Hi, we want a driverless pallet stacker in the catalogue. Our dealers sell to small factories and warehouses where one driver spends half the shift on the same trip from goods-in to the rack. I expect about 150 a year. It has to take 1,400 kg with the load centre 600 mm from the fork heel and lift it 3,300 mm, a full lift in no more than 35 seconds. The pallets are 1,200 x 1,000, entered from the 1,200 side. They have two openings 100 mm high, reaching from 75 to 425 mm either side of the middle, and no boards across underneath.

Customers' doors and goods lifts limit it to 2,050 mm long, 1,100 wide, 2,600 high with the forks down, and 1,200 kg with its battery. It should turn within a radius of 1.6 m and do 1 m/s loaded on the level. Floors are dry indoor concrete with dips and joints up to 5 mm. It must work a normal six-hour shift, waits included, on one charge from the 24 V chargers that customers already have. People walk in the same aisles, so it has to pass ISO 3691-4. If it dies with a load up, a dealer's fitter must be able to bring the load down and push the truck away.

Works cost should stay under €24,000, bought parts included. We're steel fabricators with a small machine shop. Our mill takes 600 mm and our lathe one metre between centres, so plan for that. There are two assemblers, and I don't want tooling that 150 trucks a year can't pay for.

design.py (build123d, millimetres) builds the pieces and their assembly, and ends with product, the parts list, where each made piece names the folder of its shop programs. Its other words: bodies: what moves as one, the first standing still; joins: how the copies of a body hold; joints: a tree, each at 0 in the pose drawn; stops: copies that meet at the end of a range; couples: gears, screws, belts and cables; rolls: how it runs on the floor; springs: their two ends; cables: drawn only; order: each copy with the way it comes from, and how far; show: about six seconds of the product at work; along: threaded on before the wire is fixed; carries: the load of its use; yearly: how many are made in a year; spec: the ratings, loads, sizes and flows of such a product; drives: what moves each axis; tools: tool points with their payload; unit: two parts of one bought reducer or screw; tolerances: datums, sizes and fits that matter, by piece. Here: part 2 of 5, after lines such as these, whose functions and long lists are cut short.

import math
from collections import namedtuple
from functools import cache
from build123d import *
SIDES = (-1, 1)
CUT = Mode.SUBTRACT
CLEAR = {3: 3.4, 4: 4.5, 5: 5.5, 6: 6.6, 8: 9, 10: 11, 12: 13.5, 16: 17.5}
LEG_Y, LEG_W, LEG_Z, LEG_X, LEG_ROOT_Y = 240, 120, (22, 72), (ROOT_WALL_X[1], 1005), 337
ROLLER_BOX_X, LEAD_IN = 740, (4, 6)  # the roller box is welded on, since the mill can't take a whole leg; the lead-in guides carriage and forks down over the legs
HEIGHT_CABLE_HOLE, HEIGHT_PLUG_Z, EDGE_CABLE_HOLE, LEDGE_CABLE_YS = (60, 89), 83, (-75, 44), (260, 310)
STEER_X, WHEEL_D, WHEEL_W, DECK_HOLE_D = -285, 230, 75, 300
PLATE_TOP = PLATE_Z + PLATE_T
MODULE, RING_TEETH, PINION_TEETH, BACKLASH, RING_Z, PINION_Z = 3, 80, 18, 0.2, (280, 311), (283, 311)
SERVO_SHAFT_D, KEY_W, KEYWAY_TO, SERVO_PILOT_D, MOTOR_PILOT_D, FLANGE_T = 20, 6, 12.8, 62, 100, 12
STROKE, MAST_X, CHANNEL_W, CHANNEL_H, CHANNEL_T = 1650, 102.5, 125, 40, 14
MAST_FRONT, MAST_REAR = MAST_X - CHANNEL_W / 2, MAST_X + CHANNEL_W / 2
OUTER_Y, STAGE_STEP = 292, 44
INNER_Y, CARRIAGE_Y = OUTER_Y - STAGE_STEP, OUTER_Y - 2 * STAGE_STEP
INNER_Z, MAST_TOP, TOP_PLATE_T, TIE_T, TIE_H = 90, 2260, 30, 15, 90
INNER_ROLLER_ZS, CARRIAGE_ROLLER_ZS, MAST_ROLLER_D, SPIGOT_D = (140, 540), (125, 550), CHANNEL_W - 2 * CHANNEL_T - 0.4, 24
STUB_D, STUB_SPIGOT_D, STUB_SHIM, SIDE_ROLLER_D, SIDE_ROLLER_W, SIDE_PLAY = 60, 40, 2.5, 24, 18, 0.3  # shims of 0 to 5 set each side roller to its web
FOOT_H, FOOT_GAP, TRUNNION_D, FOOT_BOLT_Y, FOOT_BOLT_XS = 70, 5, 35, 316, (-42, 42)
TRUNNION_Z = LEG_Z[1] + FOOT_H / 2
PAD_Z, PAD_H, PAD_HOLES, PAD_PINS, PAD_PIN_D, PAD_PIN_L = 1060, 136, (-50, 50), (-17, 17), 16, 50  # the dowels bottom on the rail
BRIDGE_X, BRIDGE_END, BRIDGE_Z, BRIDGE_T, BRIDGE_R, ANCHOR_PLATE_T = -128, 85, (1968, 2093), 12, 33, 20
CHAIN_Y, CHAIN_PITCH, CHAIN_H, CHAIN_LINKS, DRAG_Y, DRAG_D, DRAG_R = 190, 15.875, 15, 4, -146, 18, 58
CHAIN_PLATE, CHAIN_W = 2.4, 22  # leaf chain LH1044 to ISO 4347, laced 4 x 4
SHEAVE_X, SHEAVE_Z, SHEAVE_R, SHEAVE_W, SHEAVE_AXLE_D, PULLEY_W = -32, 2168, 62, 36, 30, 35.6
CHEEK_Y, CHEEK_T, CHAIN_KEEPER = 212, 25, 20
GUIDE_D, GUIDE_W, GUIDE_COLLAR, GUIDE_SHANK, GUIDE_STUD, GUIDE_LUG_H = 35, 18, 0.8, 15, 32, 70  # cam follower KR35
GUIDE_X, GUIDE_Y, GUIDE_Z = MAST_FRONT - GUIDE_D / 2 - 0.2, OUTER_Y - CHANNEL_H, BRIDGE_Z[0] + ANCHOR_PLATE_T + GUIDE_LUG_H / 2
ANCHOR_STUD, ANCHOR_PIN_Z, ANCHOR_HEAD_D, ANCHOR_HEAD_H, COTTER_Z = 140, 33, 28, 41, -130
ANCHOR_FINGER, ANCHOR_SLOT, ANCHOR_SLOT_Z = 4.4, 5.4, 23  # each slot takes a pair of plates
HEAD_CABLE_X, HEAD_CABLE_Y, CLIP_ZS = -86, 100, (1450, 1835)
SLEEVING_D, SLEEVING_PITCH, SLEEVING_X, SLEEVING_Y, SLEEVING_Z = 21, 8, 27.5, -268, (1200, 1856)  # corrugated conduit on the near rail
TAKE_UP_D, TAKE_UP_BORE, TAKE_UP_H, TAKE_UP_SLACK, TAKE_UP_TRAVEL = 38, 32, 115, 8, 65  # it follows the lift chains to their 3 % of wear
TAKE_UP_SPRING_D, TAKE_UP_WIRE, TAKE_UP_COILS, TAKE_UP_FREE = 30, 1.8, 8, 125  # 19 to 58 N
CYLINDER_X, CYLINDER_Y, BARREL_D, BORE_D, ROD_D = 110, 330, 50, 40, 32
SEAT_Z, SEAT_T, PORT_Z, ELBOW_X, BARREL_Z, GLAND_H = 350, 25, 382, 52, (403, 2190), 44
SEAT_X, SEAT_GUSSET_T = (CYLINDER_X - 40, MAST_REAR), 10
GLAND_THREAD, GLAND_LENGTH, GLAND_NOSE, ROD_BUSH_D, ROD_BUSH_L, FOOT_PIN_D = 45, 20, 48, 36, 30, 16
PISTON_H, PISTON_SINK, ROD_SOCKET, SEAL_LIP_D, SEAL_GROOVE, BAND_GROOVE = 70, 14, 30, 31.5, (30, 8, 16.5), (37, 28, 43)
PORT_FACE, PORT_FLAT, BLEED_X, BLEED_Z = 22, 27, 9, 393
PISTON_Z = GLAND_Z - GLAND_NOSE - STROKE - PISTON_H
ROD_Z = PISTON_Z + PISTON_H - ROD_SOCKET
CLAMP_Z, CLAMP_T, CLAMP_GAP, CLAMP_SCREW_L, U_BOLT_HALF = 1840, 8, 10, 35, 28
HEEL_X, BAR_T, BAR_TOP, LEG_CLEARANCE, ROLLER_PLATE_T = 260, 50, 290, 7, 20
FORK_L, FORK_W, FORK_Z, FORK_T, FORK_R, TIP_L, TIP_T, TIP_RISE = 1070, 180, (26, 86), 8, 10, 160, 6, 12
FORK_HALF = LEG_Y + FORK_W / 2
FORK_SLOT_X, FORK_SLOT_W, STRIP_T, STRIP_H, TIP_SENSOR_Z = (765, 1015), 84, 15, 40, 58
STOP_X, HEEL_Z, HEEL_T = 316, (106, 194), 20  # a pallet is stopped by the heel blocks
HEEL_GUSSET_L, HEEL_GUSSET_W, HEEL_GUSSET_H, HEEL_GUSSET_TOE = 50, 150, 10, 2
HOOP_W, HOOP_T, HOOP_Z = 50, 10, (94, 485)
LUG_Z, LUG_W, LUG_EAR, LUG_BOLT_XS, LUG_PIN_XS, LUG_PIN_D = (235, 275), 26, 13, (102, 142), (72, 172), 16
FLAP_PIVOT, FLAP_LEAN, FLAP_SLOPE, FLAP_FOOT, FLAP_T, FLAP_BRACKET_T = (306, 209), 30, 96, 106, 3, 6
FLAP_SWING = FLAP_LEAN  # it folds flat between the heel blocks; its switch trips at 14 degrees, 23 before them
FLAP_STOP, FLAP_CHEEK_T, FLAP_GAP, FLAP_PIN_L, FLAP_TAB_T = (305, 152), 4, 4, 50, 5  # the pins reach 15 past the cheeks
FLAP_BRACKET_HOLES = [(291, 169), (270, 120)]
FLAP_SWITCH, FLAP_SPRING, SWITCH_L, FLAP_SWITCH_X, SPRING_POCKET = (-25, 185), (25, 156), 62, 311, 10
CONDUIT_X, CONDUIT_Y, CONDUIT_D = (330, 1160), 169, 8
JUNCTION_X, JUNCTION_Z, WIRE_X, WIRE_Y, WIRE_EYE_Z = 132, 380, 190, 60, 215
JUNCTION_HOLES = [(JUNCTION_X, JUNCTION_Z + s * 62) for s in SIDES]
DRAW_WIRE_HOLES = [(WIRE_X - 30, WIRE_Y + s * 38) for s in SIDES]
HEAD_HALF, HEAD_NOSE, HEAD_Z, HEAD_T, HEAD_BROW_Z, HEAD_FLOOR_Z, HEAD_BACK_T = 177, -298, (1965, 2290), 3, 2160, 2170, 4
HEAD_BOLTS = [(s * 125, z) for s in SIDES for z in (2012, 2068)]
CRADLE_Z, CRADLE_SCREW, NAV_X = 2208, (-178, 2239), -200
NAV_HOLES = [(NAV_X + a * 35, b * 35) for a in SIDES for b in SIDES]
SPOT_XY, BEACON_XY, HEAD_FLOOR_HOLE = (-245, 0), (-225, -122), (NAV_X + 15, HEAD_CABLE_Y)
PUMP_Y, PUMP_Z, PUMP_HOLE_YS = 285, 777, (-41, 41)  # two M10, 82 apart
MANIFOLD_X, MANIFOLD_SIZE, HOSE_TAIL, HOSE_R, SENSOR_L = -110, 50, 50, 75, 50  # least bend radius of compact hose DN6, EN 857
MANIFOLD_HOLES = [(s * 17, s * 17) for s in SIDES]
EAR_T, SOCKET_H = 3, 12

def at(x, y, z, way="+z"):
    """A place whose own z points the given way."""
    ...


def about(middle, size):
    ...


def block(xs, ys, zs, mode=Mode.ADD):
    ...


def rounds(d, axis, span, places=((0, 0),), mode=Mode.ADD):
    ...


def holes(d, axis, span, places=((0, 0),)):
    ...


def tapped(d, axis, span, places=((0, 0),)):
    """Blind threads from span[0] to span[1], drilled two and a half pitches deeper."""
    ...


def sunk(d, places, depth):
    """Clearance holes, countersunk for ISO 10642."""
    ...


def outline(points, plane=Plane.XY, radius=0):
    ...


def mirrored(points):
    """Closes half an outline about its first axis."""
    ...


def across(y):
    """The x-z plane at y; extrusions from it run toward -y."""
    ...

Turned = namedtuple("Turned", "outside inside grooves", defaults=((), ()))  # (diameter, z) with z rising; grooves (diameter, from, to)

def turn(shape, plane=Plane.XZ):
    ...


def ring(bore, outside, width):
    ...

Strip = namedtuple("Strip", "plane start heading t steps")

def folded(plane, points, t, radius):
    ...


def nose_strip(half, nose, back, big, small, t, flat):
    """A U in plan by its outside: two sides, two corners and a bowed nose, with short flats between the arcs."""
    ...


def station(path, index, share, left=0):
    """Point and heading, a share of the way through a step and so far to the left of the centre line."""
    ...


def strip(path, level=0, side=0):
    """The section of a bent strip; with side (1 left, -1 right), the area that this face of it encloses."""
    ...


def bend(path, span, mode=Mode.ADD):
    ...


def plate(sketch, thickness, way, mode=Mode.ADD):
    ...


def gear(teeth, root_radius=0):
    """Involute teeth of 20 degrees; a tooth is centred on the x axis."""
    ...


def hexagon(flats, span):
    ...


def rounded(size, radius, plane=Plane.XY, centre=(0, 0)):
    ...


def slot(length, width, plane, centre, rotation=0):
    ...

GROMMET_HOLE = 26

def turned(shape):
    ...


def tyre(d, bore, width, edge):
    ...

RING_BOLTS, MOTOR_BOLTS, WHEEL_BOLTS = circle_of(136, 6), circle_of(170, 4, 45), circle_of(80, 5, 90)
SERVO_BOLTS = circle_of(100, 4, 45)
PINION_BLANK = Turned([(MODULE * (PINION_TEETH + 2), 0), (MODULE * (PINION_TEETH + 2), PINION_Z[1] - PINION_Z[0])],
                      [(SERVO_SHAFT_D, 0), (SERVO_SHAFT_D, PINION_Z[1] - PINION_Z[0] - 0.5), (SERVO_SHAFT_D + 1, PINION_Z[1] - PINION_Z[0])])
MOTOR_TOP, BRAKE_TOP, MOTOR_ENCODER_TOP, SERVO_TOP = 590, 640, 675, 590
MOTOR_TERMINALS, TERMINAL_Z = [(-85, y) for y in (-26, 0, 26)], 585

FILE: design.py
def make_drive_tyre():
    return tyre(WHEEL_D, 180, WHEEL_W, 8)


def make_traction_motor():
    top = PLATE_TOP + FLANGE_T
    with BuildPart() as part:
        turn(Turned([(MOTOR_PILOT_D - 0.1, PLATE_TOP - 5), (MOTOR_PILOT_D - 0.1, PLATE_TOP), (146, PLATE_TOP), (146, MOTOR_TOP - 4), (138, MOTOR_TOP)],
                    [(25.1, PLATE_TOP - 5), (25.1, 364.9), (85, 364.9), (85, 565.1), (25.1, 565.1), (25.1, MOTOR_TOP)], [(136, z, z + 8) for z in range(380, 520, 20)]))
        plate(rounded((148, 148), 10, Plane.XY.offset(PLATE_TOP)), FLANGE_T, "+z")  # a square flange, which lifts out past the battery shelf
        holes(25.1, "z", (PLATE_TOP, top))
        block((-102, -66), about(0, 84), (530, TERMINAL_Z - 10))
        rounds(16, "z", (TERMINAL_Z - 10, TERMINAL_Z), MOTOR_TERMINALS)
        holes(CLEAR[8], "z", (PLATE_TOP, top), MOTOR_BOLTS)
    return part.part


def make_traction_rotor():
    with BuildPart() as part:
        turn(Turned([(25, 305), (25, 365), (36, 365), (36, 400), (84, 400), (84, 530), (36, 530), (36, 565), (25, 565), (25, 596), (100, 596), (100, 603), (12, 603), (12, 665)]))
        block(about(0, 14.03), about(0, 14.03), (283, 305))  # splined end
    return part.part


def make_traction_brake():
    with BuildPart() as part:
        turn(Turned([(128, MOTOR_TOP), (128, BRAKE_TOP - 3), (122, BRAKE_TOP)], [(104, MOTOR_TOP), (104, 603.3), (30, 603.3), (30, BRAKE_TOP)]))
        rounds(12, "y", (-72, -60), [(0, 620)])
        block(about(0, 24), (60, 78), (606, 624))
        rounds(8, "z", (624, 700), [(0, 72)])
        rounds(20, "z", (700, 722), [(0, 72)])
    return part.part


def make_traction_encoder():
    with BuildPart() as part:
        turn(Turned([(58, BRAKE_TOP), (58, MOTOR_ENCODER_TOP - 2), (54, MOTOR_ENCODER_TOP)]))
        holes(12.2, "z", (BRAKE_TOP, 667))
        rounds(12, "x", (-40, -24), [(s * 8, 657) for s in SIDES])
    return part.part


def servo_flange():
    plate(rounded((90, 90), 8, Plane.XY.offset(PLATE_TOP)), FLANGE_T, "+z")
    rounds(SERVO_PILOT_D - 0.1, "z", (PLATE_TOP - 8, PLATE_TOP))
    holes(CLEAR[6], "z", (PLATE_TOP, PLATE_TOP + FLANGE_T), SERVO_BOLTS)


def make_steering_servo():
    with BuildPart() as part:
        servo_flange()
        rounds(78, "z", (PLATE_TOP + FLANGE_T, 440))
        plate(rounded((60, 60), 8, Plane.XY.offset(440)), SERVO_TOP - 440, "+z")
        hexagon(10, (SERVO_TOP, SERVO_TOP + 12))  # end of the motor's shaft, which turns the steering by hand; the rotor is left out
        rounds(16, "x", (-42, -30), [(0, 530), (0, 570)])
        holes(26.1, "z", (PLATE_TOP - 8, 380))
        holes(50, "z", (360, 380))
    return part.part


def make_steering_servo_shaft():
    with BuildPart() as part:
        turn(Turned([(SERVO_SHAFT_D - 1, PINION_Z[0] + 1), (SERVO_SHAFT_D - 0.02, PINION_Z[0] + 1.5), (SERVO_SHAFT_D - 0.02, PINION_Z[1]), (26, PINION_Z[1]), (26, 360.1), (49, 360.1), (49, 379.9)]))
        block((0, KEYWAY_TO - 0.3), about(0, KEY_W - 0.03), (PINION_Z[0] + 3, PINION_Z[1] - 2))
        holes(6, "z", (PINION_Z[0], PINION_Z[0] + 18))
    return part.part


def make_steering_pinion():
    height = PINION_Z[1] - PINION_Z[0]
    with BuildPart() as part:
        turn(PINION_BLANK)
        plate(gear(PINION_TEETH, 1.2), height, "+z", Mode.INTERSECT)
        block((0, KEYWAY_TO), about(0, KEY_W), (0, height), CUT)
    return part.part


def make_steering_encoder():
    with BuildPart() as part:
        servo_flange()
        rounds(58, "z", (PLATE_TOP + FLANGE_T, 405))
        rounds(12, "z", (405, 415))
        holes(10.1, "z", (PLATE_TOP - 8, 360))
        holes(20, "z", (350, 360))
    return part.part


def make_encoder_pinion():
    with BuildPart() as part:
        plate(Plane.XY.offset(PINION_Z[1]) * gear(PINION_TEETH), 16, "-z")
        turn(Turned([(10, PINION_Z[1]), (10, 350.1), (19, 350.1), (19, 359.9)]))
    return part.part


def make_proximity_switch():
    """M12 x 1 barrel; its sensing face is at z = 0."""
    return turned(Turned([(10.5, 0), (10.5, 2), (12, 2), (12, SWITCH_L - 3), (9, SWITCH_L)]))


# ---- Mast

def channel(zs):
    """A mast rail about its middle: the web's outer face is at y = 0, the flanges point to +y."""
    block(about(0, CHANNEL_W), (0, CHANNEL_H), zs)
    block(about(0, CHANNEL_W - 2 * CHANNEL_T), (CHANNEL_T, CHANNEL_H), zs, CUT)  # the rolled section's root radii are left out


def make_outer_rail():
    with BuildPart() as part:
        channel((LEG_Z[1] + 3, MAST_TOP))
        holes(SPIGOT_D, "y", (0, CHANNEL_T), [(0, TRUNNION_Z)])
    return part.part


def make_inner_rail():
    with BuildPart() as part:
        channel((INNER_Z, MAST_TOP))
        holes(STUB_SPIGOT_D, "y", (0, CHANNEL_T), [(0, z) for z in INNER_ROLLER_ZS])
    return part.part


def spigot(d):
    """It ends short of the rail's far face, and its plug weld is ground flush."""
    return [(d - 2, 2 - CHANNEL_T), (d - 0.2, 3 - CHANNEL_T), (d - 0.2, 0)]


FOOT_W = LEG_ROOT_Y - OUTER_Y
TRUNNION = Turned([*spigot(SPIGOT_D), (48, 0), (48, FOOT_GAP - 0.3), (TRUNNION_D - 0.1, FOOT_GAP - 0.3), (TRUNNION_D - 0.1, FOOT_W - 2), (TRUNNION_D - 2, FOOT_W - 1)])
STUB_L, STUB_POCKET_D, STUB_FLOOR, ROLLER_Z = 26.5, 42, 2, (2.5, 19.5)
STUB_CLIP, SIDE_ROLLER_Z = (57, ROLLER_Z[1] + 0.1, ROLLER_Z[1] + 2.25), STAGE_STEP - CHANNEL_T - SIDE_PLAY - SIDE_ROLLER_D / 2


def make_trunnion():
    return turned(TRUNNION)


def make_foot_block():
    """One half of a split bearing, about the trunnion."""
    with BuildPart() as part:
        block(about(0, CHANNEL_W), (FOOT_GAP, FOOT_W), (-FOOT_H / 2, 0))
        holes(TRUNNION_D, "y", (0, FOOT_W))
        holes(CLEAR[12], "z", (-FOOT_H / 2, 0), [(x, FOOT_BOLT_Y - OUTER_Y) for x in FOOT_BOLT_XS])
    return part.part


def make_mast_pad():
    """Its two dowels carry the shear between mast and body, 31 kN at the rated load; the bolts only clamp."""
    with BuildPart() as part:
        block((0, MAST_FRONT), about(0, CHANNEL_H - 6), about(0, PAD_H))
        tapped(16, "x", (0, 28), [(0, z) for z in PAD_HOLES])
        holes(PAD_PIN_D, "x", (0, MAST_FRONT), [(0, z) for z in PAD_PINS])
    return part.part


BRIDGE = folded(Plane.XY, mirrored([(BRIDGE_END, OUTER_Y + BRIDGE_T / 2), (BRIDGE_X + BRIDGE_T / 2, OUTER_Y + BRIDGE_T / 2)]), BRIDGE_T, BRIDGE_R)
FRONT_STRAND, REAR_STRAND, DRAG_X = SHEAVE_X - SHEAVE_R, SHEAVE_X + SHEAVE_R, SHEAVE_X - DRAG_R
ANCHOR_PLATE_TOP = BRIDGE_Z[0] + ANCHOR_PLATE_T


def make_bridge():
    with BuildPart() as part:
        bend(BRIDGE, BRIDGE_Z)
        holes(8, "x", (BRIDGE_X, BRIDGE_X + BRIDGE_T), HEAD_BOLTS)
    return part.part


def make_anchor_plate():
    span = (BRIDGE_Z[0], ANCHOR_PLATE_TOP)
    with BuildPart() as part:
        block((BRIDGE_X + BRIDGE_T, MAST_FRONT), about(0, 2 * OUTER_Y), span)
        fillet(part.edges().filter_by(Axis.Z).group_by(Axis.X)[0], BRIDGE_R)
        plate(rounded((200, 2 * (OUTER_Y - CHANNEL_H) + 6), 40, Plane.XY.offset(span[0]), (45, 0)), ANCHOR_PLATE_T, "+z", CUT)
        holes(CLEAR[16], "z", span, [(FRONT_STRAND, s * CHAIN_Y) for s in SIDES])
        holes(GROMMET_HOLE, "z", span, [(DRAG_X, DRAG_Y), *((HEAD_CABLE_X, s * HEAD_CABLE_Y) for s in SIDES)])
    return part.part


SEAT_HALF = CYLINDER_Y - OUTER_Y


def make_cylinder_seat():
    """About the cylinder, y outboard; it is turned over for the other side."""
    span = about(0, SEAT_T)
    with BuildPart() as part:
        block([x - CYLINDER_X for x in SEAT_X], about(0, 2 * SEAT_HALF), span)
        holes(FOOT_PIN_D + 0.5, "z", span)
        holes(20, "z", span, [(MAST_X + FOOT_BOLT_XS[1] - CYLINDER_X, FOOT_BOLT_Y - CYLINDER_Y)])  # lets a driver down to the foot bolt
    return part.part


def make_seat_gusset():
    with BuildPart() as part:
        plate(outline([(0, 0), (60, 0), (60, -12), (12, -60), (0, -60)], Plane.YZ.offset(-SEAT_GUSSET_T / 2)), SEAT_GUSSET_T, "+x")
    return part.part


CLAMP_FACE = -BARREL_D / 2 - CLAMP_GAP - CLAMP_T / 2
CLAMP = folded(Plane.XZ, [(CLAMP_FACE, 25), (CLAMP_FACE, -42), (-100, -42)], CLAMP_T, 10)


def make_clamp_bracket():
    """Its screw sets the barrel parallel to the rail, and the U-bolt draws the barrel against that screw."""
    span = about(CLAMP_FACE, CLAMP_T)
    with BuildPart() as part:
        bend(CLAMP, about(0, 2 * SEAT_HALF))
        fillet(part.edges().filter_by(Axis.X).group_by(Axis.Z)[-1], 14)
        holes(CLEAR[6], "x", span, [(s * U_BOLT_HALF, 0) for s in SIDES])
        holes(10, "x", span)
    return part.part


def make_u_bolt():
    with BuildPart() as part:
        with BuildSketch(Plane.YZ) as wire:
            with Locations((-U_BOLT_HALF, 0)):
                Circle(3)
        revolve(wire.sketch, Axis.Z, 180)
        rounds(6, "x", (-95, 0), [(s * U_BOLT_HALF, 0) for s in SIDES])
    return part.part


def make_cable_clip():
    with BuildPart() as part:
        block((-2, 0), about(0, 34), about(0, 20))
        plate(rounded((25, 34), 7, Plane.XY.offset(-3), (-12.5, 0)), 6, "+z")
        plate(rounded((SLEEVING_D + 0.2, 30), 5, Plane.XY.offset(-3), (SLEEVING_X - MAST_FRONT, 0)), 6, "+z", CUT)
    return part.part


def make_rail_conduit():
    length, pitch = SLEEVING_Z[1] - SLEEVING_Z[0], SLEEVING_PITCH
    ribs = [(SLEEVING_D - depth, z + rise) for z in range(0, length, pitch) for depth, rise in ((3, 0), (0, pitch / 4), (0, 3 * pitch / 4))]
    return turned(Turned([*ribs, (SLEEVING_D - 3, length)], [(SLEEVING_D - 5, 0), (SLEEVING_D - 5, length)]))


def make_top_plate():
    reach = CYLINDER_Y + 22
    points = [(-45, 205), (-2, reach), (CYLINDER_X + 24, reach), (MAST_REAR + 6, OUTER_Y), (MAST_REAR + 6, INNER_Y - CHANNEL_H - 12), (75, INNER_Y - CHANNEL_H - 12), (30, 140)]
    with BuildPart() as part:
        plate(outline(mirrored(points), Plane.XY.offset(MAST_TOP), 14), TOP_PLATE_T, "+z")
        sunk(12, [at(CYLINDER_X, s * CYLINDER_Y, MAST_TOP + TOP_PLATE_T) for s in SIDES], TOP_PLATE_T)
    return part.part


def make_bottom_tie():
    with BuildPart() as part:
        block((MAST_FRONT - TIE_T, MAST_FRONT), about(0, 2 * INNER_Y - 16), (INNER_Z, INNER_Z + TIE_H))
    return part.part


def make_sheave_cheek():
    """About the sheave's axle."""
    rail, top = MAST_FRONT - SHEAVE_X, MAST_TOP - SHEAVE_Z
    with BuildPart() as part:
        plate(outline([(-10, top), (-30, top - 22), (-30, -42), (28, -88), (rail, -88), (rail, top)], across(CHEEK_T / 2)), CHEEK_T, "-y")
        holes(SHEAVE_AXLE_D, "y", about(0, CHEEK_T))
    return part.part


def make_chain_keeper():
    """Stands so close over a sheave or the pulley that a slack chain can't climb the flange."""
    with BuildPart() as part:
        block(about(0, CHAIN_KEEPER), about(0, SHEAVE_W - 4), (MAST_TOP - CHAIN_KEEPER, MAST_TOP))
    return part.part


def make_guide_lug():
    """About the stud of a guide roller, z outboard."""
    with BuildPart() as part:
        block(about(MAST_FRONT - GUIDE_X - GUIDE_D / 2, GUIDE_D), about(0, GUIDE_LUG_H), (0, GUIDE_STUD))
        holes(16, "z", (0, GUIDE_STUD))
        holes(16.5, "z", (0, GUIDE_SHANK))
    return part.part


def make_guide_roller_stud():
    neck, head = -GUIDE_COLLAR - GUIDE_W, -2 * GUIDE_COLLAR - GUIDE_W
    with BuildPart() as part:
        turn(Turned([(27, head), (27, neck), (20, neck), (20, -GUIDE_COLLAR), (27, -GUIDE_COLLAR), (27, 0), (16, 0), (16, GUIDE_STUD - 1), (14, GUIDE_STUD)]))
        with BuildSketch(Plane.XY.offset(head)):
            RegularPolygon(4, 6, major_radius=False)
        extrude(amount=6, mode=CUT)
    return part.part


def make_guide_roller():
    """Bears on the nose side of an inner rail and takes the chains' offset pull off the piston rods."""
    return tyre(GUIDE_D, 20.1, GUIDE_W - 0.1, 1)


def make_stub_axle():
    """The stub of a combined bearing. The bearing comes off it for welding, and the side roller's holder sits in its end."""
    with BuildPart() as part:
        turn(Turned([*spigot(STUB_SPIGOT_D), (STUB_D + 10, 0), (STUB_D + 10, ROLLER_Z[0]), (STUB_D - 0.02, ROLLER_Z[0]), (STUB_D - 0.02, STUB_L - 0.5), (STUB_D - 1, STUB_L)], (), [STUB_CLIP]))
        holes(STUB_POCKET_D, "z", (STUB_FLOOR, STUB_L))
    return part.part


def make_side_roller_holder():
    """It stands on the shims and turns the roller's pin across the rail; its two screws are left out."""
    span = (STUB_FLOOR + STUB_SHIM, SIDE_ROLLER_Z + 7)
    with BuildPart() as part:
        rounds(STUB_POCKET_D - 0.05, "z", span)
        block(about(0, SIDE_ROLLER_W + 0.4), about(0, SIDE_ROLLER_D + 2), span, CUT)
        rounds(10, "x", about(0, SIDE_ROLLER_W + 2), [(0, SIDE_ROLLER_Z)])
    return part.part


def make_side_roller():
    """Runs on the web of the next rail and guides the mast sideways."""
    return tyre(SIDE_ROLLER_D, 10.1, SIDE_ROLLER_W, 1)


def make_mast_roller():
    """Outer ring; its rim stays clear of the web. Rollers come in graded sizes and are picked to the rail."""
    foot, seat = ROLLER_Z
    return turned(Turned([(MAST_ROLLER_D - 2, foot), (MAST_ROLLER_D, foot + 1), (MAST_ROLLER_D, STUB_L - 2), (MAST_ROLLER_D - 4, STUB_L)],
                         [(72.1, foot), (72.1, foot + 4), (78.1, (foot + seat) / 2), (72.1, seat - 4), (72.1, seat), (78, seat), (78, STUB_L)]))


def make_mast_roller_inner_ring():
    foot, seat = ROLLER_Z
    return turned(Turned([(72, foot), (72, foot + 4), (78, (foot + seat) / 2), (72, seat - 4), (72, seat)], [(STUB_D, foot), (STUB_D, seat)]))


# Sheaves; their axles run inboard from the cheek's outer face
BEARING_6206 = (30, 62, 16)
SHEAVE_HALF, SHEAVE_SEAT = SHEAVE_W / 2, BEARING_6206[1] - 0.02
SHEAVE_END = CHEEK_Y + CHEEK_T - CHAIN_Y + SHEAVE_HALF
PULLEY_END = CHEEK_Y + CHEEK_T + DRAG_Y + PULLEY_W / 2 + 0.3
SHEAVE = Turned([(134, -SHEAVE_HALF), (136, 1 - SHEAVE_HALF), (136, SHEAVE_HALF - 1), (134, SHEAVE_HALF)],
                [(63, -SHEAVE_HALF), (SHEAVE_SEAT, 0.5 - SHEAVE_HALF), (SHEAVE_SEAT, -2), (55, -2), (55, 2), (SHEAVE_SEAT, 2), (SHEAVE_SEAT, SHEAVE_HALF - 0.5), (63, SHEAVE_HALF)],
                [(2 * SHEAVE_R - CHAIN_H, *about(0, CHAIN_W + 2.5))])
SHEAVE_SPACER = Turned([(40, 0), (40, 3.7), (39.4, 4)], [(SHEAVE_AXLE_D + 0.2, 0), (SHEAVE_AXLE_D + 0.2, 4)])
CABLE_PULLEY = Turned([(134, -PULLEY_W / 2), (136, 1 - PULLEY_W / 2), (136, PULLEY_W / 2 - 1), (134, PULLEY_W / 2)],
                      [(SHEAVE_AXLE_D + 0.2, -PULLEY_W / 2), (SHEAVE_AXLE_D + 0.2, PULLEY_W / 2)], [(2 * DRAG_R - DRAG_D, -12, 12)])


def sheave_axle(end):
    d = SHEAVE_AXLE_D - 0.02
    return Turned([(38, -5), (40, -4), (40, 0), (d, 0), (d, end + 4.5), (d - 2, end + 5.5)], (), [(28.6, end + 0.5, end + 2.1)])


SHORT_AXLE, LONG_AXLE = sheave_axle(SHEAVE_END), sheave_axle(PULLEY_END)


def make_chain_sheave():
    return turned(SHEAVE)


def make_sheave_spacer():
    return turned(SHEAVE_SPACER)


def make_cable_pulley():
    return turned(CABLE_PULLEY)


def make_short_sheave_axle():
    return turned(SHORT_AXLE)


def make_long_sheave_axle():
    return turned(LONG_AXLE)


def make_sheave_bearing_inner_ring():
    return turned(Turned([(42, 0), (42, 5), (48, 8), (42, 11), (42, BEARING_6206[2])], [(BEARING_6206[0], 0), (BEARING_6206[0], BEARING_6206[2])]))


def make_sheave_bearing_outer_ring():
    return turned(Turned([(BEARING_6206[1], 0), (BEARING_6206[1], BEARING_6206[2])], [(42.1, 0), (42.1, 5), (48.1, 8), (42.1, 11), (42.1, BEARING_6206[2])]))


CHAIN_ANCHOR = Turned([(13, -ANCHOR_STUD), (16, 1.5 - ANCHOR_STUD), (16, 0), (ANCHOR_HEAD_D - 8, 0), (ANCHOR_HEAD_D, 4), (ANCHOR_HEAD_D, ANCHOR_HEAD_H - 1), (ANCHOR_HEAD_D - 2, ANCHOR_HEAD_H)])
CHAIN_END_TOP = ANCHOR_PIN_Z + CHAIN_LINKS * CHAIN_PITCH + CHAIN_H / 2


def make_chain_anchor():
    with BuildPart() as part:
        turn(CHAIN_ANCHOR)
        for s in SIDES:
            block(about(0, ANCHOR_HEAD_D), about(s * (ANCHOR_FINGER + ANCHOR_SLOT) / 2, ANCHOR_SLOT), (ANCHOR_SLOT_Z, ANCHOR_HEAD_H), CUT)
        holes(3, "y", about(0, 16), [(0, COTTER_Z)])
        holes(6, "y", about(0, ANCHOR_HEAD_D), [(0, ANCHOR_PIN_Z)])
    return part.part


def make_anchor_pin():
    """Hardened and headed, as sold with the chain."""
    return turned(Turned([(9, -2), (9, 0), (5.95, 0), (5.95, ANCHOR_HEAD_D + 2.5), (5, ANCHOR_HEAD_D + 3)], (), [(5.7, ANCHOR_HEAD_D + 0.3, ANCHOR_HEAD_D + 1.1)]))


def make_chain_end():
    """The last links of a leaf chain, on its anchor's origin; the run between two ends is one of the cables."""
    inner, outer = [(-2, 2), (2, 2)], [(-3.5, 1), (0, 2), (3.5, 1)]  # middle and width of each pack, in plates
    with BuildPart() as part:
        for k in range(CHAIN_LINKS):
            z = ANCHOR_PIN_Z + k * CHAIN_PITCH
            for middle, plates in outer if k % 2 else inner:
                face = across(middle * (CHAIN_PLATE + 0.03) + plates * CHAIN_PLATE / 2)
                plate(slot(CHAIN_PITCH + CHAIN_H, CHAIN_H, face, (0, z + CHAIN_PITCH / 2), 90), plates * CHAIN_PLATE, "-y")
            rounds(6, "y", about(0, CHAIN_W), [(0, z + CHAIN_PITCH)])
        holes(6.05, "y", about(0, CHAIN_W), [(0, ANCHOR_PIN_Z)])
    return part.part


def make_spring_cotter():
    """Its straight leg runs along z through an M16 stud, and the waved one snaps round it."""
    with BuildPart() as part:
        with BuildLine(Plane.XZ) as wire:
            Line((0, 16), (0, -17))
            ThreePointArc((0, -17), (-5, -22), (-10, -17))
            Spline((-10, -17), (-7, -8.5), (-9.3, 0), (-7.2, 7.5), (-10, 15), tangents=((0, 1), (-1, 1.5)))
        with BuildSketch(Plane.XY.offset(16)):
            Circle(1.25)
        sweep(path=wire.line)
    return part.part


# The drag chain's sprung anchor, about the foot of its tube
CONDUIT_GLAND_H, SEAT_FLANGE, SEAT_BOSS, TAKE_UP_PLUG = 28, 4, 10, 10
TAKE_UP_SEAT_Z, TAKE_UP_SPRING_L = TAKE_UP_SLACK + SEAT_FLANGE, TAKE_UP_TRAVEL + CONDUIT_GLAND_H
TAKE_UP_SCREW_Z = TAKE_UP_H - TAKE_UP_PLUG / 2
TAKE_UP_SEAT = Turned([(GROMMET_HOLE - 3, -SEAT_FLANGE - SEAT_BOSS), (GROMMET_HOLE - 1, 1 - SEAT_FLANGE - SEAT_BOSS), (GROMMET_HOLE - 1, -SEAT_FLANGE), (TAKE_UP_BORE - 0.6, -SEAT_FLANGE), (TAKE_UP_BORE - 0.6, 0)],
                      [(16, -SEAT_FLANGE - SEAT_BOSS), (16, 0)])
TAKE_UP_CAP = Turned([(TAKE_UP_BORE - 1.5, -TAKE_UP_PLUG), (TAKE_UP_BORE - 0.5, 0.5 - TAKE_UP_PLUG), (TAKE_UP_BORE - 0.5, 0), (TAKE_UP_D, 0), (TAKE_UP_D, 2)],
                     [(DRAG_D + 2, -TAKE_UP_PLUG), (DRAG_D + 2, 0), (DRAG_D + 6, 2)])


def make_take_up_tube():
    with BuildPart() as part:
        add(ring(TAKE_UP_BORE, TAKE_UP_D, TAKE_UP_H))
        holes(4, "y", about(0, TAKE_UP_D), [(0, TAKE_UP_SCREW_Z)])
    return part.part


def make_take_up_seat():
    """Carries the drag chain's end; the spring presses it down, and the chain draws it up."""
    return turned(TAKE_UP_SEAT)


def make_take_up_spring():
    return ring(TAKE_UP_SPRING_D - 2 * TAKE_UP_WIRE, TAKE_UP_SPRING_D, TAKE_UP_SPRING_L)


def make_take_up_cap():
    """Guides the drag chain and backs the spring; the tips of two screws hold it."""
    with BuildPart() as part:
        turn(TAKE_UP_CAP)
        holes(4.2, "y", about(0, TAKE_UP_D), [(0, TAKE_UP_SCREW_Z - TAKE_UP_H)])
    return part.part


def make_conduit_gland():
    with BuildPart() as part:
        rounds(16, "z", (-12, 0))
        hexagon(22, (0, 8))
        rounds(24, "z", (8, CONDUIT_GLAND_H))
        holes(11, "z", (-12, CONDUIT_GLAND_H))
    return part.part

# ---- Lift cylinders

BASE_H, BASE_TOP, BARREL_L, ROD_L = BARREL_Z[0] - SEAT_Z, PISTON_Z - 3 - SEAT_Z, BARREL_Z[1] - BARREL_Z[0], MAST_TOP - ROD_Z
FOOT_CLIP = (15.2, -SEAT_T - 1.4, -SEAT_T - 0.3)
CYLINDER_BASE = Turned([(FOOT_PIN_D - 2, -SEAT_T - 5), (FOOT_PIN_D, -SEAT_T - 4), (FOOT_PIN_D, 0), (BARREL_D - 2, 0), (BARREL_D, 1), (BARREL_D, BASE_H - 2), (BARREL_D - 4, BASE_H),
                        (BORE_D - 0.3, BASE_H), (BORE_D - 0.3, BASE_TOP - 1), (BORE_D - 2, BASE_TOP)], (), [FOOT_CLIP])
MOUTH_D, MOUTH_DEPTH, THREAD_DEPTH = GLAND_THREAD - 1.5, 26, GLAND_LENGTH + 2
PILOT_D, PILOT_DEPTH = BORE_D + 2, GLAND_NOSE - 4
GLAND_SEAT = [(BORE_D, BARREL_L - GLAND_NOSE), (PILOT_D, BARREL_L - PILOT_DEPTH), (PILOT_D, BARREL_L - MOUTH_DEPTH - 0.5)]
BARREL = Turned([(BARREL_D, 0), (BARREL_D, BARREL_L)],
                [(BORE_D, 0), *GLAND_SEAT, (MOUTH_D, BARREL_L - MOUTH_DEPTH), (MOUTH_D, BARREL_L - THREAD_DEPTH), (GLAND_THREAD, BARREL_L - THREAD_DEPTH), (GLAND_THREAD, BARREL_L)])
WIPER_H = 6
ROD_BUSH_Z = GLAND_H - WIPER_H - ROD_BUSH_L
GLAND = Turned([(BORE_D - 1, -GLAND_NOSE), (PILOT_D - 0.05, 1 - PILOT_DEPTH), (PILOT_D - 0.05, -GLAND_LENGTH), (GLAND_THREAD, 1.5 - GLAND_LENGTH),
                (GLAND_THREAD, 0), (BARREL_D - 1.5, 0), (BARREL_D, 0.75), (BARREL_D, GLAND_H - 1), (BARREL_D - 2, GLAND_H)],
               [(ROD_D + 1.4, -GLAND_NOSE), (ROD_D + 0.6, 1 - GLAND_NOSE), (ROD_D + 0.6, ROD_BUSH_Z), (ROD_BUSH_D, ROD_BUSH_Z), (ROD_BUSH_D, GLAND_H - WIPER_H), (40, GLAND_H - WIPER_H), (40, GLAND_H)],
               [(GLAND_THREAD - 2.5, -3, 0)])
PISTON = Turned([(SEAL_LIP_D - 4, 0), (SEAL_LIP_D, 4), (SEAL_LIP_D, SEAL_GROOVE[2]), (BORE_D - 0.3, SEAL_GROOVE[2]), (BORE_D - 0.3, PISTON_H)],
                [(20, 0), (20, PISTON_SINK), (CLEAR[12], PISTON_SINK), (CLEAR[12], PISTON_H - ROD_SOCKET), (ROD_D + 0.04, PISTON_H - ROD_SOCKET), (ROD_D + 0.04, PISTON_H - 1), (ROD_D + 1, PISTON_H)], [SEAL_GROOVE, BAND_GROOVE])


def make_cylinder_base():
    """It fills the barrel up to the lowered piston, so that the bleed hole starts at the top of the oil."""
    port, bleed = [(0, PORT_Z - SEAT_Z)], [(0, BLEED_Z - SEAT_Z)]
    with BuildPart() as part:
        turn(CYLINDER_BASE)
        holes(8, "z", (PORT_Z - SEAT_Z - 3, BASE_TOP))
        block((-BARREL_D / 2, -PORT_FACE), about(0, BARREL_D), about(PORT_Z - SEAT_Z, PORT_FLAT), CUT)  # the elbow seals on this flat
        holes(16, "x", (-PORT_FACE, 12 - PORT_FACE), port)
        holes(14.5, "x", (12 - PORT_FACE, 15 - PORT_FACE), port)
        holes(6, "x", (15 - PORT_FACE, 0), port)
        holes(5, "z", (BLEED_Z - SEAT_Z - 3, BASE_TOP), [(BLEED_X, 0)])
        tapped(6, "x", (BARREL_D / 2, BARREL_D / 2 - 8.5), bleed)
        holes(3, "x", (BARREL_D / 2, BLEED_X), bleed)
    return part.part


def make_bleed_screw():
    """Its cone seats in the bleed hole."""
    with BuildPart() as part:
        turn(Turned([(2, -11.5), (4.6, -10.2), (4.6, -7), (6, -7), (6, 3), (4, 3), (4, 10), (5.5, 11), (4, 14)]))
        hexagon(7, (3, 8))
    return part.part


def make_cylinder_barrel():
    """Honed tube. The gland's seat is ground true to the bore and is wider than the free seal, which a cone of 14 degrees leads in."""
    return turned(BARREL)


def make_cylinder_gland():
    """Its nose is centred in the barrel's ground seat and stops the piston; the thread only holds it down."""
    with BuildPart() as part:
        turn(GLAND)
        holes(4, "x", (BARREL_D / 2, BARREL_D / 2 - 4), [(0, GLAND_H / 2)])  # for a hook spanner
        holes(2.5, "x", (BARREL_D / 2, 0), [(0, ROD_BUSH_Z / 2)])  # the room above the piston breathes through it
    return part.part


def make_piston():
    """Its deep socket sets it true to the rod's ground skin, whatever the sawn end is like."""
    return turned(PISTON)


def make_piston_rod():
    """Its edges are broken, and the gland goes on over a fitting cone in the upper thread."""
    with BuildPart() as part:
        rounds(ROD_D, "z", (0, ROD_L))
        tapped(12, "z", (0, 28))
        tapped(12, "z", (ROD_L, ROD_L - 26))
    return part.part


def hose_adapter():
    """M16 x 1.5 stud toward -z, then the hexagon."""
    rounds(16, "z", (-11, 0))
    hexagon(22, (0, 9))


def make_hose_adapter():
    """With the swivel nut and ferrule of its hose."""
    with BuildPart() as part:
        hose_adapter()
        hexagon(19, (9, 22))
        rounds(17, "z", (22, HOSE_TAIL))
        holes(7, "z", (-11, HOSE_TAIL))
    return part.part


def make_pressure_sensor():
    with BuildPart() as part:
        hose_adapter()
        rounds(20, "z", (9, SENSOR_L - 12))
        rounds(12, "z", (SENSOR_L - 12, SENSOR_L))
    return part.part


ELBOW_REACH, ELBOW_DROP = CYLINDER_X - PORT_FACE - ELBOW_X, 55


def make_port_elbow():
    """Burst valve and swivel elbow; the hose leaves along -y."""
    with BuildPart() as part:
        hose_adapter()
        rounds(13, "z", (9, 14))
        hexagon(19, (14, ELBOW_REACH + 9))
        rounds(16, "y", (-ELBOW_DROP, 0), [(0, ELBOW_REACH)])
        holes(7, "z", (-11, ELBOW_REACH + 3))
        holes(7, "y", (-ELBOW_DROP, 0), [(0, ELBOW_REACH)])
    return part.part


MANIFOLD_PORTS, SENSOR_PORT = ("-x", "+x", "-y"), "+y"


def make_manifold():
    """Splits the pump's line between the cylinders."""
    half = MANIFOLD_SIZE / 2
    with BuildPart() as part:
        block((-half, half), (-half, half), (-half, half))
        holes(8, "x", (-half, half))
        holes(6, "y", (-half, half))
        for sign, axis in (*MANIFOLD_PORTS, SENSOR_PORT):
            s = int(sign + "1")
            holes(16, axis, (s * half, s * (half - 12)))
            holes(14.5, axis, (s * (half - 12), s * (half - 15)))
        holes(CLEAR[6], "z", (-half, half), MANIFOLD_HOLES)
    return part.part


PUMP_FACE, PUMP_AXIS, PUMP_HALF, TANK_SCREW_Z = -130, [(-67.5, 0)], 19, -33
PUMP_OUTLET = (PUMP_FACE - 22, 45)
PUMP_MOTOR_BOLTS = [(PUMP_AXIS[0][0] + a * 50, b * 50) for a in SIDES for b in SIDES]
TANK_SCREWS = [(PUMP_AXIS[0][0], TANK_SCREW_Z)]


def make_pump_block():
    """Valve block of the power unit, from the middle of its mounting face."""
    with BuildPart() as part:
        block((PUMP_FACE, 0), about(0, 130), (-PUMP_HALF, PUMP_HALF))
        rounds(110, "z", (-45, -PUMP_HALF), PUMP_AXIS)
        block((-90, -45), about(0, 70), (-120, -45))  # gear pump
        rounds(16, "z", (-250, -120), PUMP_AXIS)
        rounds(60, "z", (-275, -250), PUMP_AXIS)  # strainer
        holes(6, "z", (PUMP_HALF, PUMP_HALF - 14), PUMP_MOTOR_BOLTS)
        for s in SIDES:
            holes(6, "y", (s * 55, s * 43), TANK_SCREWS)
        holes(10, "x", (0, -20), [(y, 0) for y in PUMP_HOLE_YS])
        rounds(19, "x", (PUMP_OUTLET[0] - 10, PUMP_FACE), [(PUMP_OUTLET[1], 0)])  # G3/8 port with the elbow and ferrule of its hose
        rounds(17, "z", (-HOSE_TAIL, 0), [PUMP_OUTLET])
        rounds(20, "y", (65, 98), [(-40, 0)])  # relief valve
        rounds(22, "y", (-74, -65), [(-40, 0)])  # check valve
        block((-104, -68), (-110, -65), about(0, 34))  # lowering valve and coil
        rounds(12, "x", (-116, -104), [(-90, 0)])
        rounds(10, "y", (-118, -110), [(-86, 0)])  # its knob lowers the forks by hand
        rounds(26, "y", (-130, -118), [(-86, 0)])
    return part.part


def make_pump_tank():
    with BuildPart() as part:
        block((-136, -1), about(0, 240), (-287, -55))
        fillet(part.edges(), 14)
        rounds(124, "z", (-55, -PUMP_HALF), PUMP_AXIS)
        rounds(30, "z", (-55, -37), [(-112, -95)])
        plate(rounded((121, 226), 10, Plane.XY.offset(-61), PUMP_AXIS[0]), 220, "-z", CUT)
        holes(110.1, "z", (-61, -PUMP_HALF), PUMP_AXIS)
        holes(CLEAR[6], "y", about(0, 124), TANK_SCREWS)
        for s in SIDES:
            plate(rounded((46, 160), 6, Plane.YZ.offset(-136), (s * 45, -170)), 3, "+x", CUT)
    return part.part


def make_pump_motor():
    with BuildPart() as part:
        rounds(125, "z", (PUMP_HALF, 209), PUMP_AXIS)
        chamfer(part.edges().sort_by(Axis.Z)[-1], 8)
        plate(rounded((128, 128), 10, Plane.XY.offset(PUMP_HALF), PUMP_AXIS[0]), 10, "+z")
        holes(CLEAR[6], "z", (PUMP_HALF, PUMP_HALF + 10), PUMP_MOTOR_BOLTS)
        block((-92, -44), (-112, -54), (55, 105))  # start solenoid
        rounds(16, "z", (105, 117), [(-80, -95)])
        rounds(9, "z", (105, 113), [(-54, -100)])
        rounds(16, "x", (-142, -126), [(0, 150)])
    return part.part


# ---- Carriage and forks

BAR_X = HEEL_X - BAR_T
BAR_HALF = FORK_HALF - HOOP_T
PLATE_INNER_Y = CARRIAGE_Y - ROLLER_PLATE_T


def make_roller_plate():
    span, top = about(0, ROLLER_PLATE_T), CARRIAGE_ROLLER_ZS[1] + 45
    with BuildPart() as part:
        plate(outline([(55, 85), (BAR_X, 85), (BAR_X, BAR_TOP + 10), (150, top), (55, top)], across(span[1])), ROLLER_PLATE_T, "-y")
        holes(STUB_SPIGOT_D, "y", span, [(MAST_X, z) for z in CARRIAGE_ROLLER_ZS])
        holes(12, "y", span, [(x, sum(LUG_Z) / 2) for x in LUG_BOLT_XS])
        holes(LUG_PIN_D, "y", span, [(x, sum(LUG_Z) / 2) for x in LUG_PIN_XS])
        holes(5, "y", span, JUNCTION_HOLES)
    return part.part


def make_carriage_plate():
    """One plate from fork heel to roller plates, so that the forks' moment has its whole height to pass."""
    span, face, notch, arch = (BAR_X, HEEL_X), Plane.YZ.offset(BAR_X), LEG_W + 2 * LEG_CLEARANCE, FORK_Z[1] - FORK_T
    with BuildPart() as part:
        block(span, (-FORK_HALF, FORK_HALF), (FORK_Z[0], HOOP_Z[0]))
        block(span, (-BAR_HALF, BAR_HALF), (HOOP_Z[0], BAR_TOP))
        plate(rounded((240, 70), 20, face, (0, 100)), BAR_T, "+x", CUT)
        for s in SIDES:  # each notch clears a leg and is flared at its mouth; its inner corner passes the tip sensor's cable
            plate(rounded((notch, 2 * (arch - FORK_Z[0])), 10, face, (s * LEG_Y, FORK_Z[0])), BAR_T, "+x", CUT)
            plate(outline([(s * LEG_Y + y, FORK_Z[0] + z) for z, y in mirrored([(0, notch / 2 + LEAD_IN[0]), (LEAD_IN[1], notch / 2)])], face), BAR_T, "+x", CUT)
            plate(slot(36, 12, face, (s * (CONDUIT_Y + 13), arch - 6)), BAR_T, "+x", CUT)
        holes(12, "x", (HEEL_X, HEEL_X - 16), [FLAP_SWITCH])
        holes(11, "x", span, [FLAP_SWITCH])
        holes(21, "x", (HEEL_X, HEEL_X - SPRING_POCKET), [FLAP_SPRING])
        tapped(6, "x", (BAR_X, BAR_X + 12), [(WIRE_Y, WIRE_EYE_Z)])
    return part.part


HOOP = folded(Plane.YZ, [(s * (FORK_HALF - HOOP_T / 2), z) for s, z in ((-1, HOOP_Z[0]), (-1, HOOP_Z[1] - HOOP_T / 2), (1, HOOP_Z[1] - HOOP_T / 2), (1, HOOP_Z[0]))], HOOP_T, 25)


def make_backrest_hoop():
    with BuildPart() as part:
        bend(HOOP, (HEEL_X - HOOP_W, HEEL_X))
    return part.part


FORK_MID, WEB_MID, TIP_X = (FORK_W - FORK_T) / 2, FORK_Z[1] - FORK_T / 2, HEEL_X + FORK_L - TIP_L
FORK = folded(Plane.YZ, [(-FORK_MID, FORK_Z[0]), (-FORK_MID, WEB_MID), (FORK_MID, WEB_MID), (FORK_MID, FORK_Z[0])], FORK_T, FORK_R)


def tip_strip(sweep=200, taper=20, nose=48, flat=28):
    """The band round a fork tip: it sweeps in, tapers, and turns to a flat for the sensor."""
    sin, cos, a, b = math.sin(math.radians(taper)), math.cos(math.radians(taper)), sweep + TIP_T / 2, nose + TIP_T / 2
    side = (FORK_W - TIP_T) / 2
    straight = (side - flat / 2 - a * (1 - cos) - b * cos) / sin
    steps = [TIP_L - TIP_T / 2 - a * sin - straight * cos - b * (1 - sin), (sweep, taper), straight, (nose, 90 - taper)]
    return Strip(Plane.XY, (0, -side), 0, TIP_T, [*steps, flat, *reversed(steps)])


TIP = tip_strip()


def make_fork():
    with BuildPart() as part:
        bend(FORK, (HEEL_X, TIP_X))
        plate(rounded((FORK_SLOT_X[1] - FORK_SLOT_X[0], FORK_SLOT_W), 22, Plane.XY.offset(FORK_Z[1]), (sum(FORK_SLOT_X) / 2, 0)), FORK_T, "-z", CUT)
    return part.part


STRIP = [(-STRIP_T / 2, 0), (STRIP_T / 2 - LEAD_IN[0], 0), (STRIP_T / 2, LEAD_IN[1]), (STRIP_T / 2, STRIP_H), (-STRIP_T / 2, STRIP_H)]


def make_fork_strip():
    """Stiffens a flank from the heel to the tip, past the roller slot; its bevel faces the leg."""
    length = FORK_L - TIP_L
    with BuildPart() as part:
        plate(outline(STRIP, Plane.YZ.offset(-length / 2)), length, "+x")
    return part.part


def make_heel_block():
    """Carries the flap's bracket and stops the pallet. It stands clear of the fork, so that it ends in no notch on the fork's skin."""
    span = about(0, HEEL_T)
    with BuildPart() as part:
        block((HEEL_X, STOP_X), span, HEEL_Z)
        holes(8, "y", span, FLAP_BRACKET_HOLES)
        holes(CLEAR[8], "y", span, [FLAP_STOP])
    return part.part


def make_heel_gusset():
    """A low wedge across a fork's root, which spreads the skin's pull into the carriage plate. The weld at its toe is ground to run out."""
    with BuildPart() as part:
        plate(outline([(0, 0), (HEEL_GUSSET_L, 0), (HEEL_GUSSET_L, HEEL_GUSSET_TOE), (0, HEEL_GUSSET_H)], across(HEEL_GUSSET_W / 2)), HEEL_GUSSET_W, "-y")
    return part.part


def make_fork_conduit():
    return ring(CONDUIT_D - 2, CONDUIT_D, CONDUIT_X[1] - CONDUIT_X[0])


def make_fork_tip_band():
    with BuildPart() as part:
        bend(TIP, (FORK_Z[0], FORK_Z[1] - TIP_T))
        plate(outline([(0, FORK_Z[0]), (TIP_L, FORK_Z[0]), (TIP_L, FORK_Z[0] + TIP_RISE)], across(FORK_W / 2)), FORK_W, "-y", CUT)
        holes(18, "x", (TIP_L - TIP_T, TIP_L), [(0, TIP_SENSOR_Z)])
    return part.part


def make_fork_tip_plate():
    with BuildPart() as part:
        plate(strip(TIP, FORK_Z[1], -1), TIP_T, "-z")
        plate(rounded((80, 62), 28, Plane.XY.offset(FORK_Z[1]), (TIP_L - 62, 0)), TIP_T, "-z", CUT)
    return part.part


def make_tip_sensor():
    """M18 x 1 barrel; its lens is at z = 0."""
    return turned(Turned([(16, 0), (18, 1), (18, 52), (12, 58)]))


LUG_FACE, LUG_X, LUG_STEP = PLATE_INNER_Y - CHAIN_Y, (-20, 160), 24


def make_chain_lug():
    """About the chain's line, y outboard; it is turned over for the other side. The dowels carry the chain's pull, the bolts only clamp."""
    span, through = about(0, LUG_Z[1] - LUG_Z[0]), (LUG_FACE - LUG_W, LUG_FACE)
    with BuildPart() as part:
        block(LUG_X, (through[0], LUG_EAR), span)
        block((LUG_STEP, LUG_X[1]), (LUG_FACE, LUG_EAR), span, CUT)
        holes(CLEAR[16], "z", span)
        holes(CLEAR[12], "y", through, [(x - REAR_STRAND, 0) for x in LUG_BOLT_XS])
        holes(LUG_PIN_D, "y", through, [(x - REAR_STRAND, 0) for x in LUG_PIN_XS])
    return part.part


def on_flap(down, behind):
    """x and z of a point so far down the flap's sloping face and behind it; the pivot is 10 down and 9 behind."""
    sin, cos = math.sin(math.radians(FLAP_LEAN)), math.cos(math.radians(FLAP_LEAN))
    return FLAP_PIVOT[0] + (down - 10) * sin - (behind - 9) * cos, FLAP_PIVOT[1] - (down - 10) * cos - (behind - 9) * sin


FLAP_HALF, FLAP_KNEE, TAB_KNEE = FORK_HALF - HEEL_T - FLAP_GAP - FLAP_CHEEK_T, on_flap(FLAP_SLOPE, FLAP_T / 2), on_flap(46, FLAP_T + FLAP_TAB_T / 2)
FLAP = folded(Plane.XZ, [on_flap(0, FLAP_T / 2), FLAP_KNEE, (FLAP_KNEE[0], FLAP_FOOT)], FLAP_T, 3)
FLAP_TAB = folded(Plane.XZ, [on_flap(12, FLAP_T + FLAP_TAB_T / 2), TAB_KNEE, (TAB_KNEE[0], FLAP_SPRING[1] - 16)], FLAP_TAB_T, 5)
TAB_X = TAB_KNEE[0] - FLAP_TAB_T / 2
FLAP_SPRING_D, FLAP_SPRING_WIRE, FLAP_SPRING_FREE, FLAP_SPRING_X = 20, 2, 88, HEEL_X - SPRING_POCKET


def make_load_flap():
    """It reaches down to the forks, where the deck of a pallet meets it; the switch looks at its back."""
    with BuildPart() as part:
        bend(FLAP, (-FLAP_HALF, FLAP_HALF))
    return part.part


def make_flap_cheek():
    arm, front, span = Vector(FLAP_STOP) - Vector(FLAP_PIVOT), FLAP_KNEE[0] + FLAP_T / 2, about(0, FLAP_CHEEK_T)
    back = FLAP_PIVOT[0] - 11
    with BuildPart() as part:
        points = [on_flap(0, 0), on_flap(FLAP_SLOPE + 0.4, 0), (front, FLAP_FOOT), (STOP_X + 2, FLAP_FOOT), (back, FLAP_STOP[1] - 8), (back, FLAP_PIVOT[1] + 8)]
        plate(outline(points, across(span[1])), FLAP_CHEEK_T, "-y")
        holes(8.3, "y", span, [FLAP_PIVOT])
        with BuildSketch(Plane.XZ):  # the stop pin ends the swing both ways
            SlotArc(Edge.make_three_point_arc(*(Vector(FLAP_PIVOT) + arm.rotate(Axis.Z, a) for a in (0.1, FLAP_SWING / 2, FLAP_SWING - 0.1))), 8.3)
        extrude(amount=FLAP_CHEEK_T, both=True, mode=CUT)
    return part.part


def make_flap_spring_tab():
    with BuildPart() as part:
        bend(FLAP_TAB, about(-FLAP_SPRING[0], 40))
        holes(8, "x", (TAB_X, TAB_X + FLAP_TAB_T), [FLAP_SPRING])
    return part.part


def make_flap_bracket():
    span, back, tab, foot, top = about(0, FLAP_BRACKET_T), HEEL_X - 12, STOP_X - 35, FORK_Z[1] + 4, FLAP_PIVOT[1] + 10
    with BuildPart() as part:
        plate(outline([(back, foot), (STOP_X, foot), (STOP_X, top), (tab, top), (tab, HEEL_Z[1]), (back, HEEL_Z[1])], across(span[1]), 4), FLAP_BRACKET_T, "-y")
        holes(8, "y", span, [FLAP_PIVOT, FLAP_STOP])
        holes(CLEAR[8], "y", span, FLAP_BRACKET_HOLES)
    return part.part


def make_flap_spring():
    return ring(FLAP_SPRING_D - 2 * FLAP_SPRING_WIRE, FLAP_SPRING_D, TAB_X - FLAP_SPRING_X)


JUNCTION_GLANDS = [(JUNCTION_X + dx, DRAG_Y) for dx in (-22, 0, 22)]


def make_junction_box():
    face = -PLATE_INNER_Y
    with BuildPart() as part:
        plate(rounded((72, 100), 6, across(face), (JUNCTION_X, JUNCTION_Z)), 52, "+y")
        plate(rounded((24, 140), 6, across(face), (JUNCTION_X, JUNCTION_Z)), EAR_T, "+y")
        holes(CLEAR[5], "y", (face, face + EAR_T), JUNCTION_HOLES)
        rounds(26, "x", (JUNCTION_X - 44, JUNCTION_X - 36), [(DRAG_Y, JUNCTION_Z)])
        rounds(13, "z", (JUNCTION_Z - 56, JUNCTION_Z - 50), JUNCTION_GLANDS)
    return part.part


def make_height_encoder():
    x, z = DRAW_WIRE_HOLES[0][0], LEG_Z[1]
    with BuildPart() as part:
        block(about(x, 70), about(WIRE_Y, 92), (z, z + EAR_T))
        block(about(x, 80), about(WIRE_Y, 56), (z, z + 76))
        rounds(12, "z", (z + 76, z + 88), [(WIRE_X, WIRE_Y)])
        rounds(12, "x", (x - 52, x - 40), [(WIRE_Y, HEIGHT_PLUG_Z)])
        holes(CLEAR[6], "z", (z, z + EAR_T), DRAW_WIRE_HOLES)
    return part.part


def make_wire_eye():
    with BuildPart() as part:
        rounds(6, "z", (-9, 0))
        hexagon(10, (0, BAR_X - WIRE_X + 5))
    return part.part


# ---- Head

HEAD = nose_strip(HEAD_HALF, HEAD_NOSE, BRIDGE_X, 700, 32, HEAD_T, 4)
HEAD_INNER, HEAD_BACK_X = HEAD_HALF - HEAD_T, BRIDGE_X - HEAD_BACK_T
CRADLE = folded(Plane.YZ, [(s * (HEAD_INNER - HEAD_T / 2), z) for s, z in ((-1, 2262), (-1, CRADLE_Z + HEAD_T / 2), (1, CRADLE_Z + HEAD_T / 2), (1, 2262))], HEAD_T, 3)


def make_head_shell():
    knee = 2088
    rising = [(0, 0.28, HEAD_Z[0]), *((1, k / 4, knee + (HEAD_BROW_Z - knee) * k / 4) for k in range(5))]
    edge = [*rising, *((3, k / 4, HEAD_BROW_Z) for k in (1, 2, 3)), *((6 - k, 1 - share, z) for k, share, z in reversed(rising))]
    with BuildPart() as part:
        bend(HEAD, HEAD_Z)
        sections = []
        for k, share, z in edge:  # the lower edge climbs each side and round the corner to the brow
            spot, way = station(HEAD, k, share)
            sections.append(outline([(-12, HEAD_Z[0] - 10), (12, HEAD_Z[0] - 10), (12, z), (-12, z)], Plane(spot, way.rotate(Axis.Z, 90), way)))
        loft(sections, ruled=True, mode=CUT)
        plate(outline([(-242, 2166), (-158, 2166), (-158, 2046)], across(HEAD_HALF), 14), 2 * HEAD_HALF, "-y", CUT)
        plate(slot(68, 13, Plane.YZ.offset(HEAD_NOSE - 1), (0, 2234), 90), 8, "+x", CUT)
        holes(CLEAR[5], "y", (-HEAD_HALF, HEAD_HALF), [CRADLE_SCREW])
    return part.part


def make_head_back():
    with BuildPart() as part:
        block((HEAD_BACK_X, BRIDGE_X), (-HEAD_INNER, HEAD_INNER), HEAD_Z)
        plate(rounded((290, 58), 12, Plane.YZ.offset(HEAD_BACK_X), (0, 2128)), HEAD_BACK_T, "+x", CUT)
        holes(CLEAR[8], "x", (HEAD_BACK_X, BRIDGE_X), HEAD_BOLTS)
    return part.part


def make_head_floor():
    span = (HEAD_FLOOR_Z, HEAD_FLOOR_Z + HEAD_T)
    with BuildPart() as part:
        plate(strip(HEAD, span[0], 1), HEAD_T, "+z")
        block((HEAD_BACK_X, BRIDGE_X), (-HEAD_HALF, HEAD_HALF), span, CUT)
        holes(CLEAR[8], "z", span, [SPOT_XY, BEACON_XY])
        holes(GROMMET_HOLE, "z", span, [HEAD_FLOOR_HOLE])
    return part.part


def make_scanner_cradle():
    """Swings on its two screws to level the scanner."""
    with BuildPart() as part:
        bend(CRADLE, about(NAV_X, 96))
        holes(CLEAR[5], "y", (-HEAD_HALF, HEAD_HALF), [CRADLE_SCREW])
        holes(CLEAR[5], "z", (CRADLE_Z, CRADLE_Z + HEAD_T), NAV_HOLES)
        holes(40, "z", (CRADLE_Z, CRADLE_Z + HEAD_T), [HEAD_FLOOR_HOLE])
    return part.part


NAV_Z, NAV_BASE_H = CRADLE_Z + HEAD_T, 80


def make_navigation_scanner():
    with BuildPart() as part:
        plate(rounded((96, 96), 14, Plane.XY.offset(NAV_Z), (NAV_X, 0)), NAV_BASE_H, "+z")
        holes(5, "z", (NAV_Z, NAV_Z + 10), NAV_HOLES)
        rounds(16, "y", (48, 62), [(NAV_X + 15, NAV_Z + 45)])
    return part.part


def make_navigation_window():
    return turned(Turned([(84, 0), (78, 26), (72, 29)]))


SPOT_AIM = Pos(0, 0, -62) * Rot(0, 12, 0)


def make_blue_spot():
    with BuildPart() as part:
        rounds(8, "z", (0, 14))
        block(about(0, 24), about(0, 88), (-3, 0))
        for s in SIDES:
            block(about(0, 24), (s * 41, s * 44), (-70, 0))
        rounds(14, "y", about(0, 94), [(0, -58)])
        add(SPOT_AIM * turned(Turned([(80, -18), (80, 0), (68, 20), (48, 32)])))
        rounds(10, "x", (20, 44), [(0, -50)])
    return part.part


def make_blue_lens():
    return turned(Turned([(40, -25), (62, -22), (70, -18)]))


def make_beacon():
    with BuildPart() as part:
        rounds(8, "z", (0, 14))
        rounds(58, "z", (-28, 0))
        rounds(10, "x", (26, 36), [(0, -16)])
    return part.part


def make_beacon_lens():
    with BuildPart() as part:
        turn(Turned([(52, -82), (54, -28)]))
        fillet(part.edges().sort_by(Axis.Z)[0], 10)
    return part.part
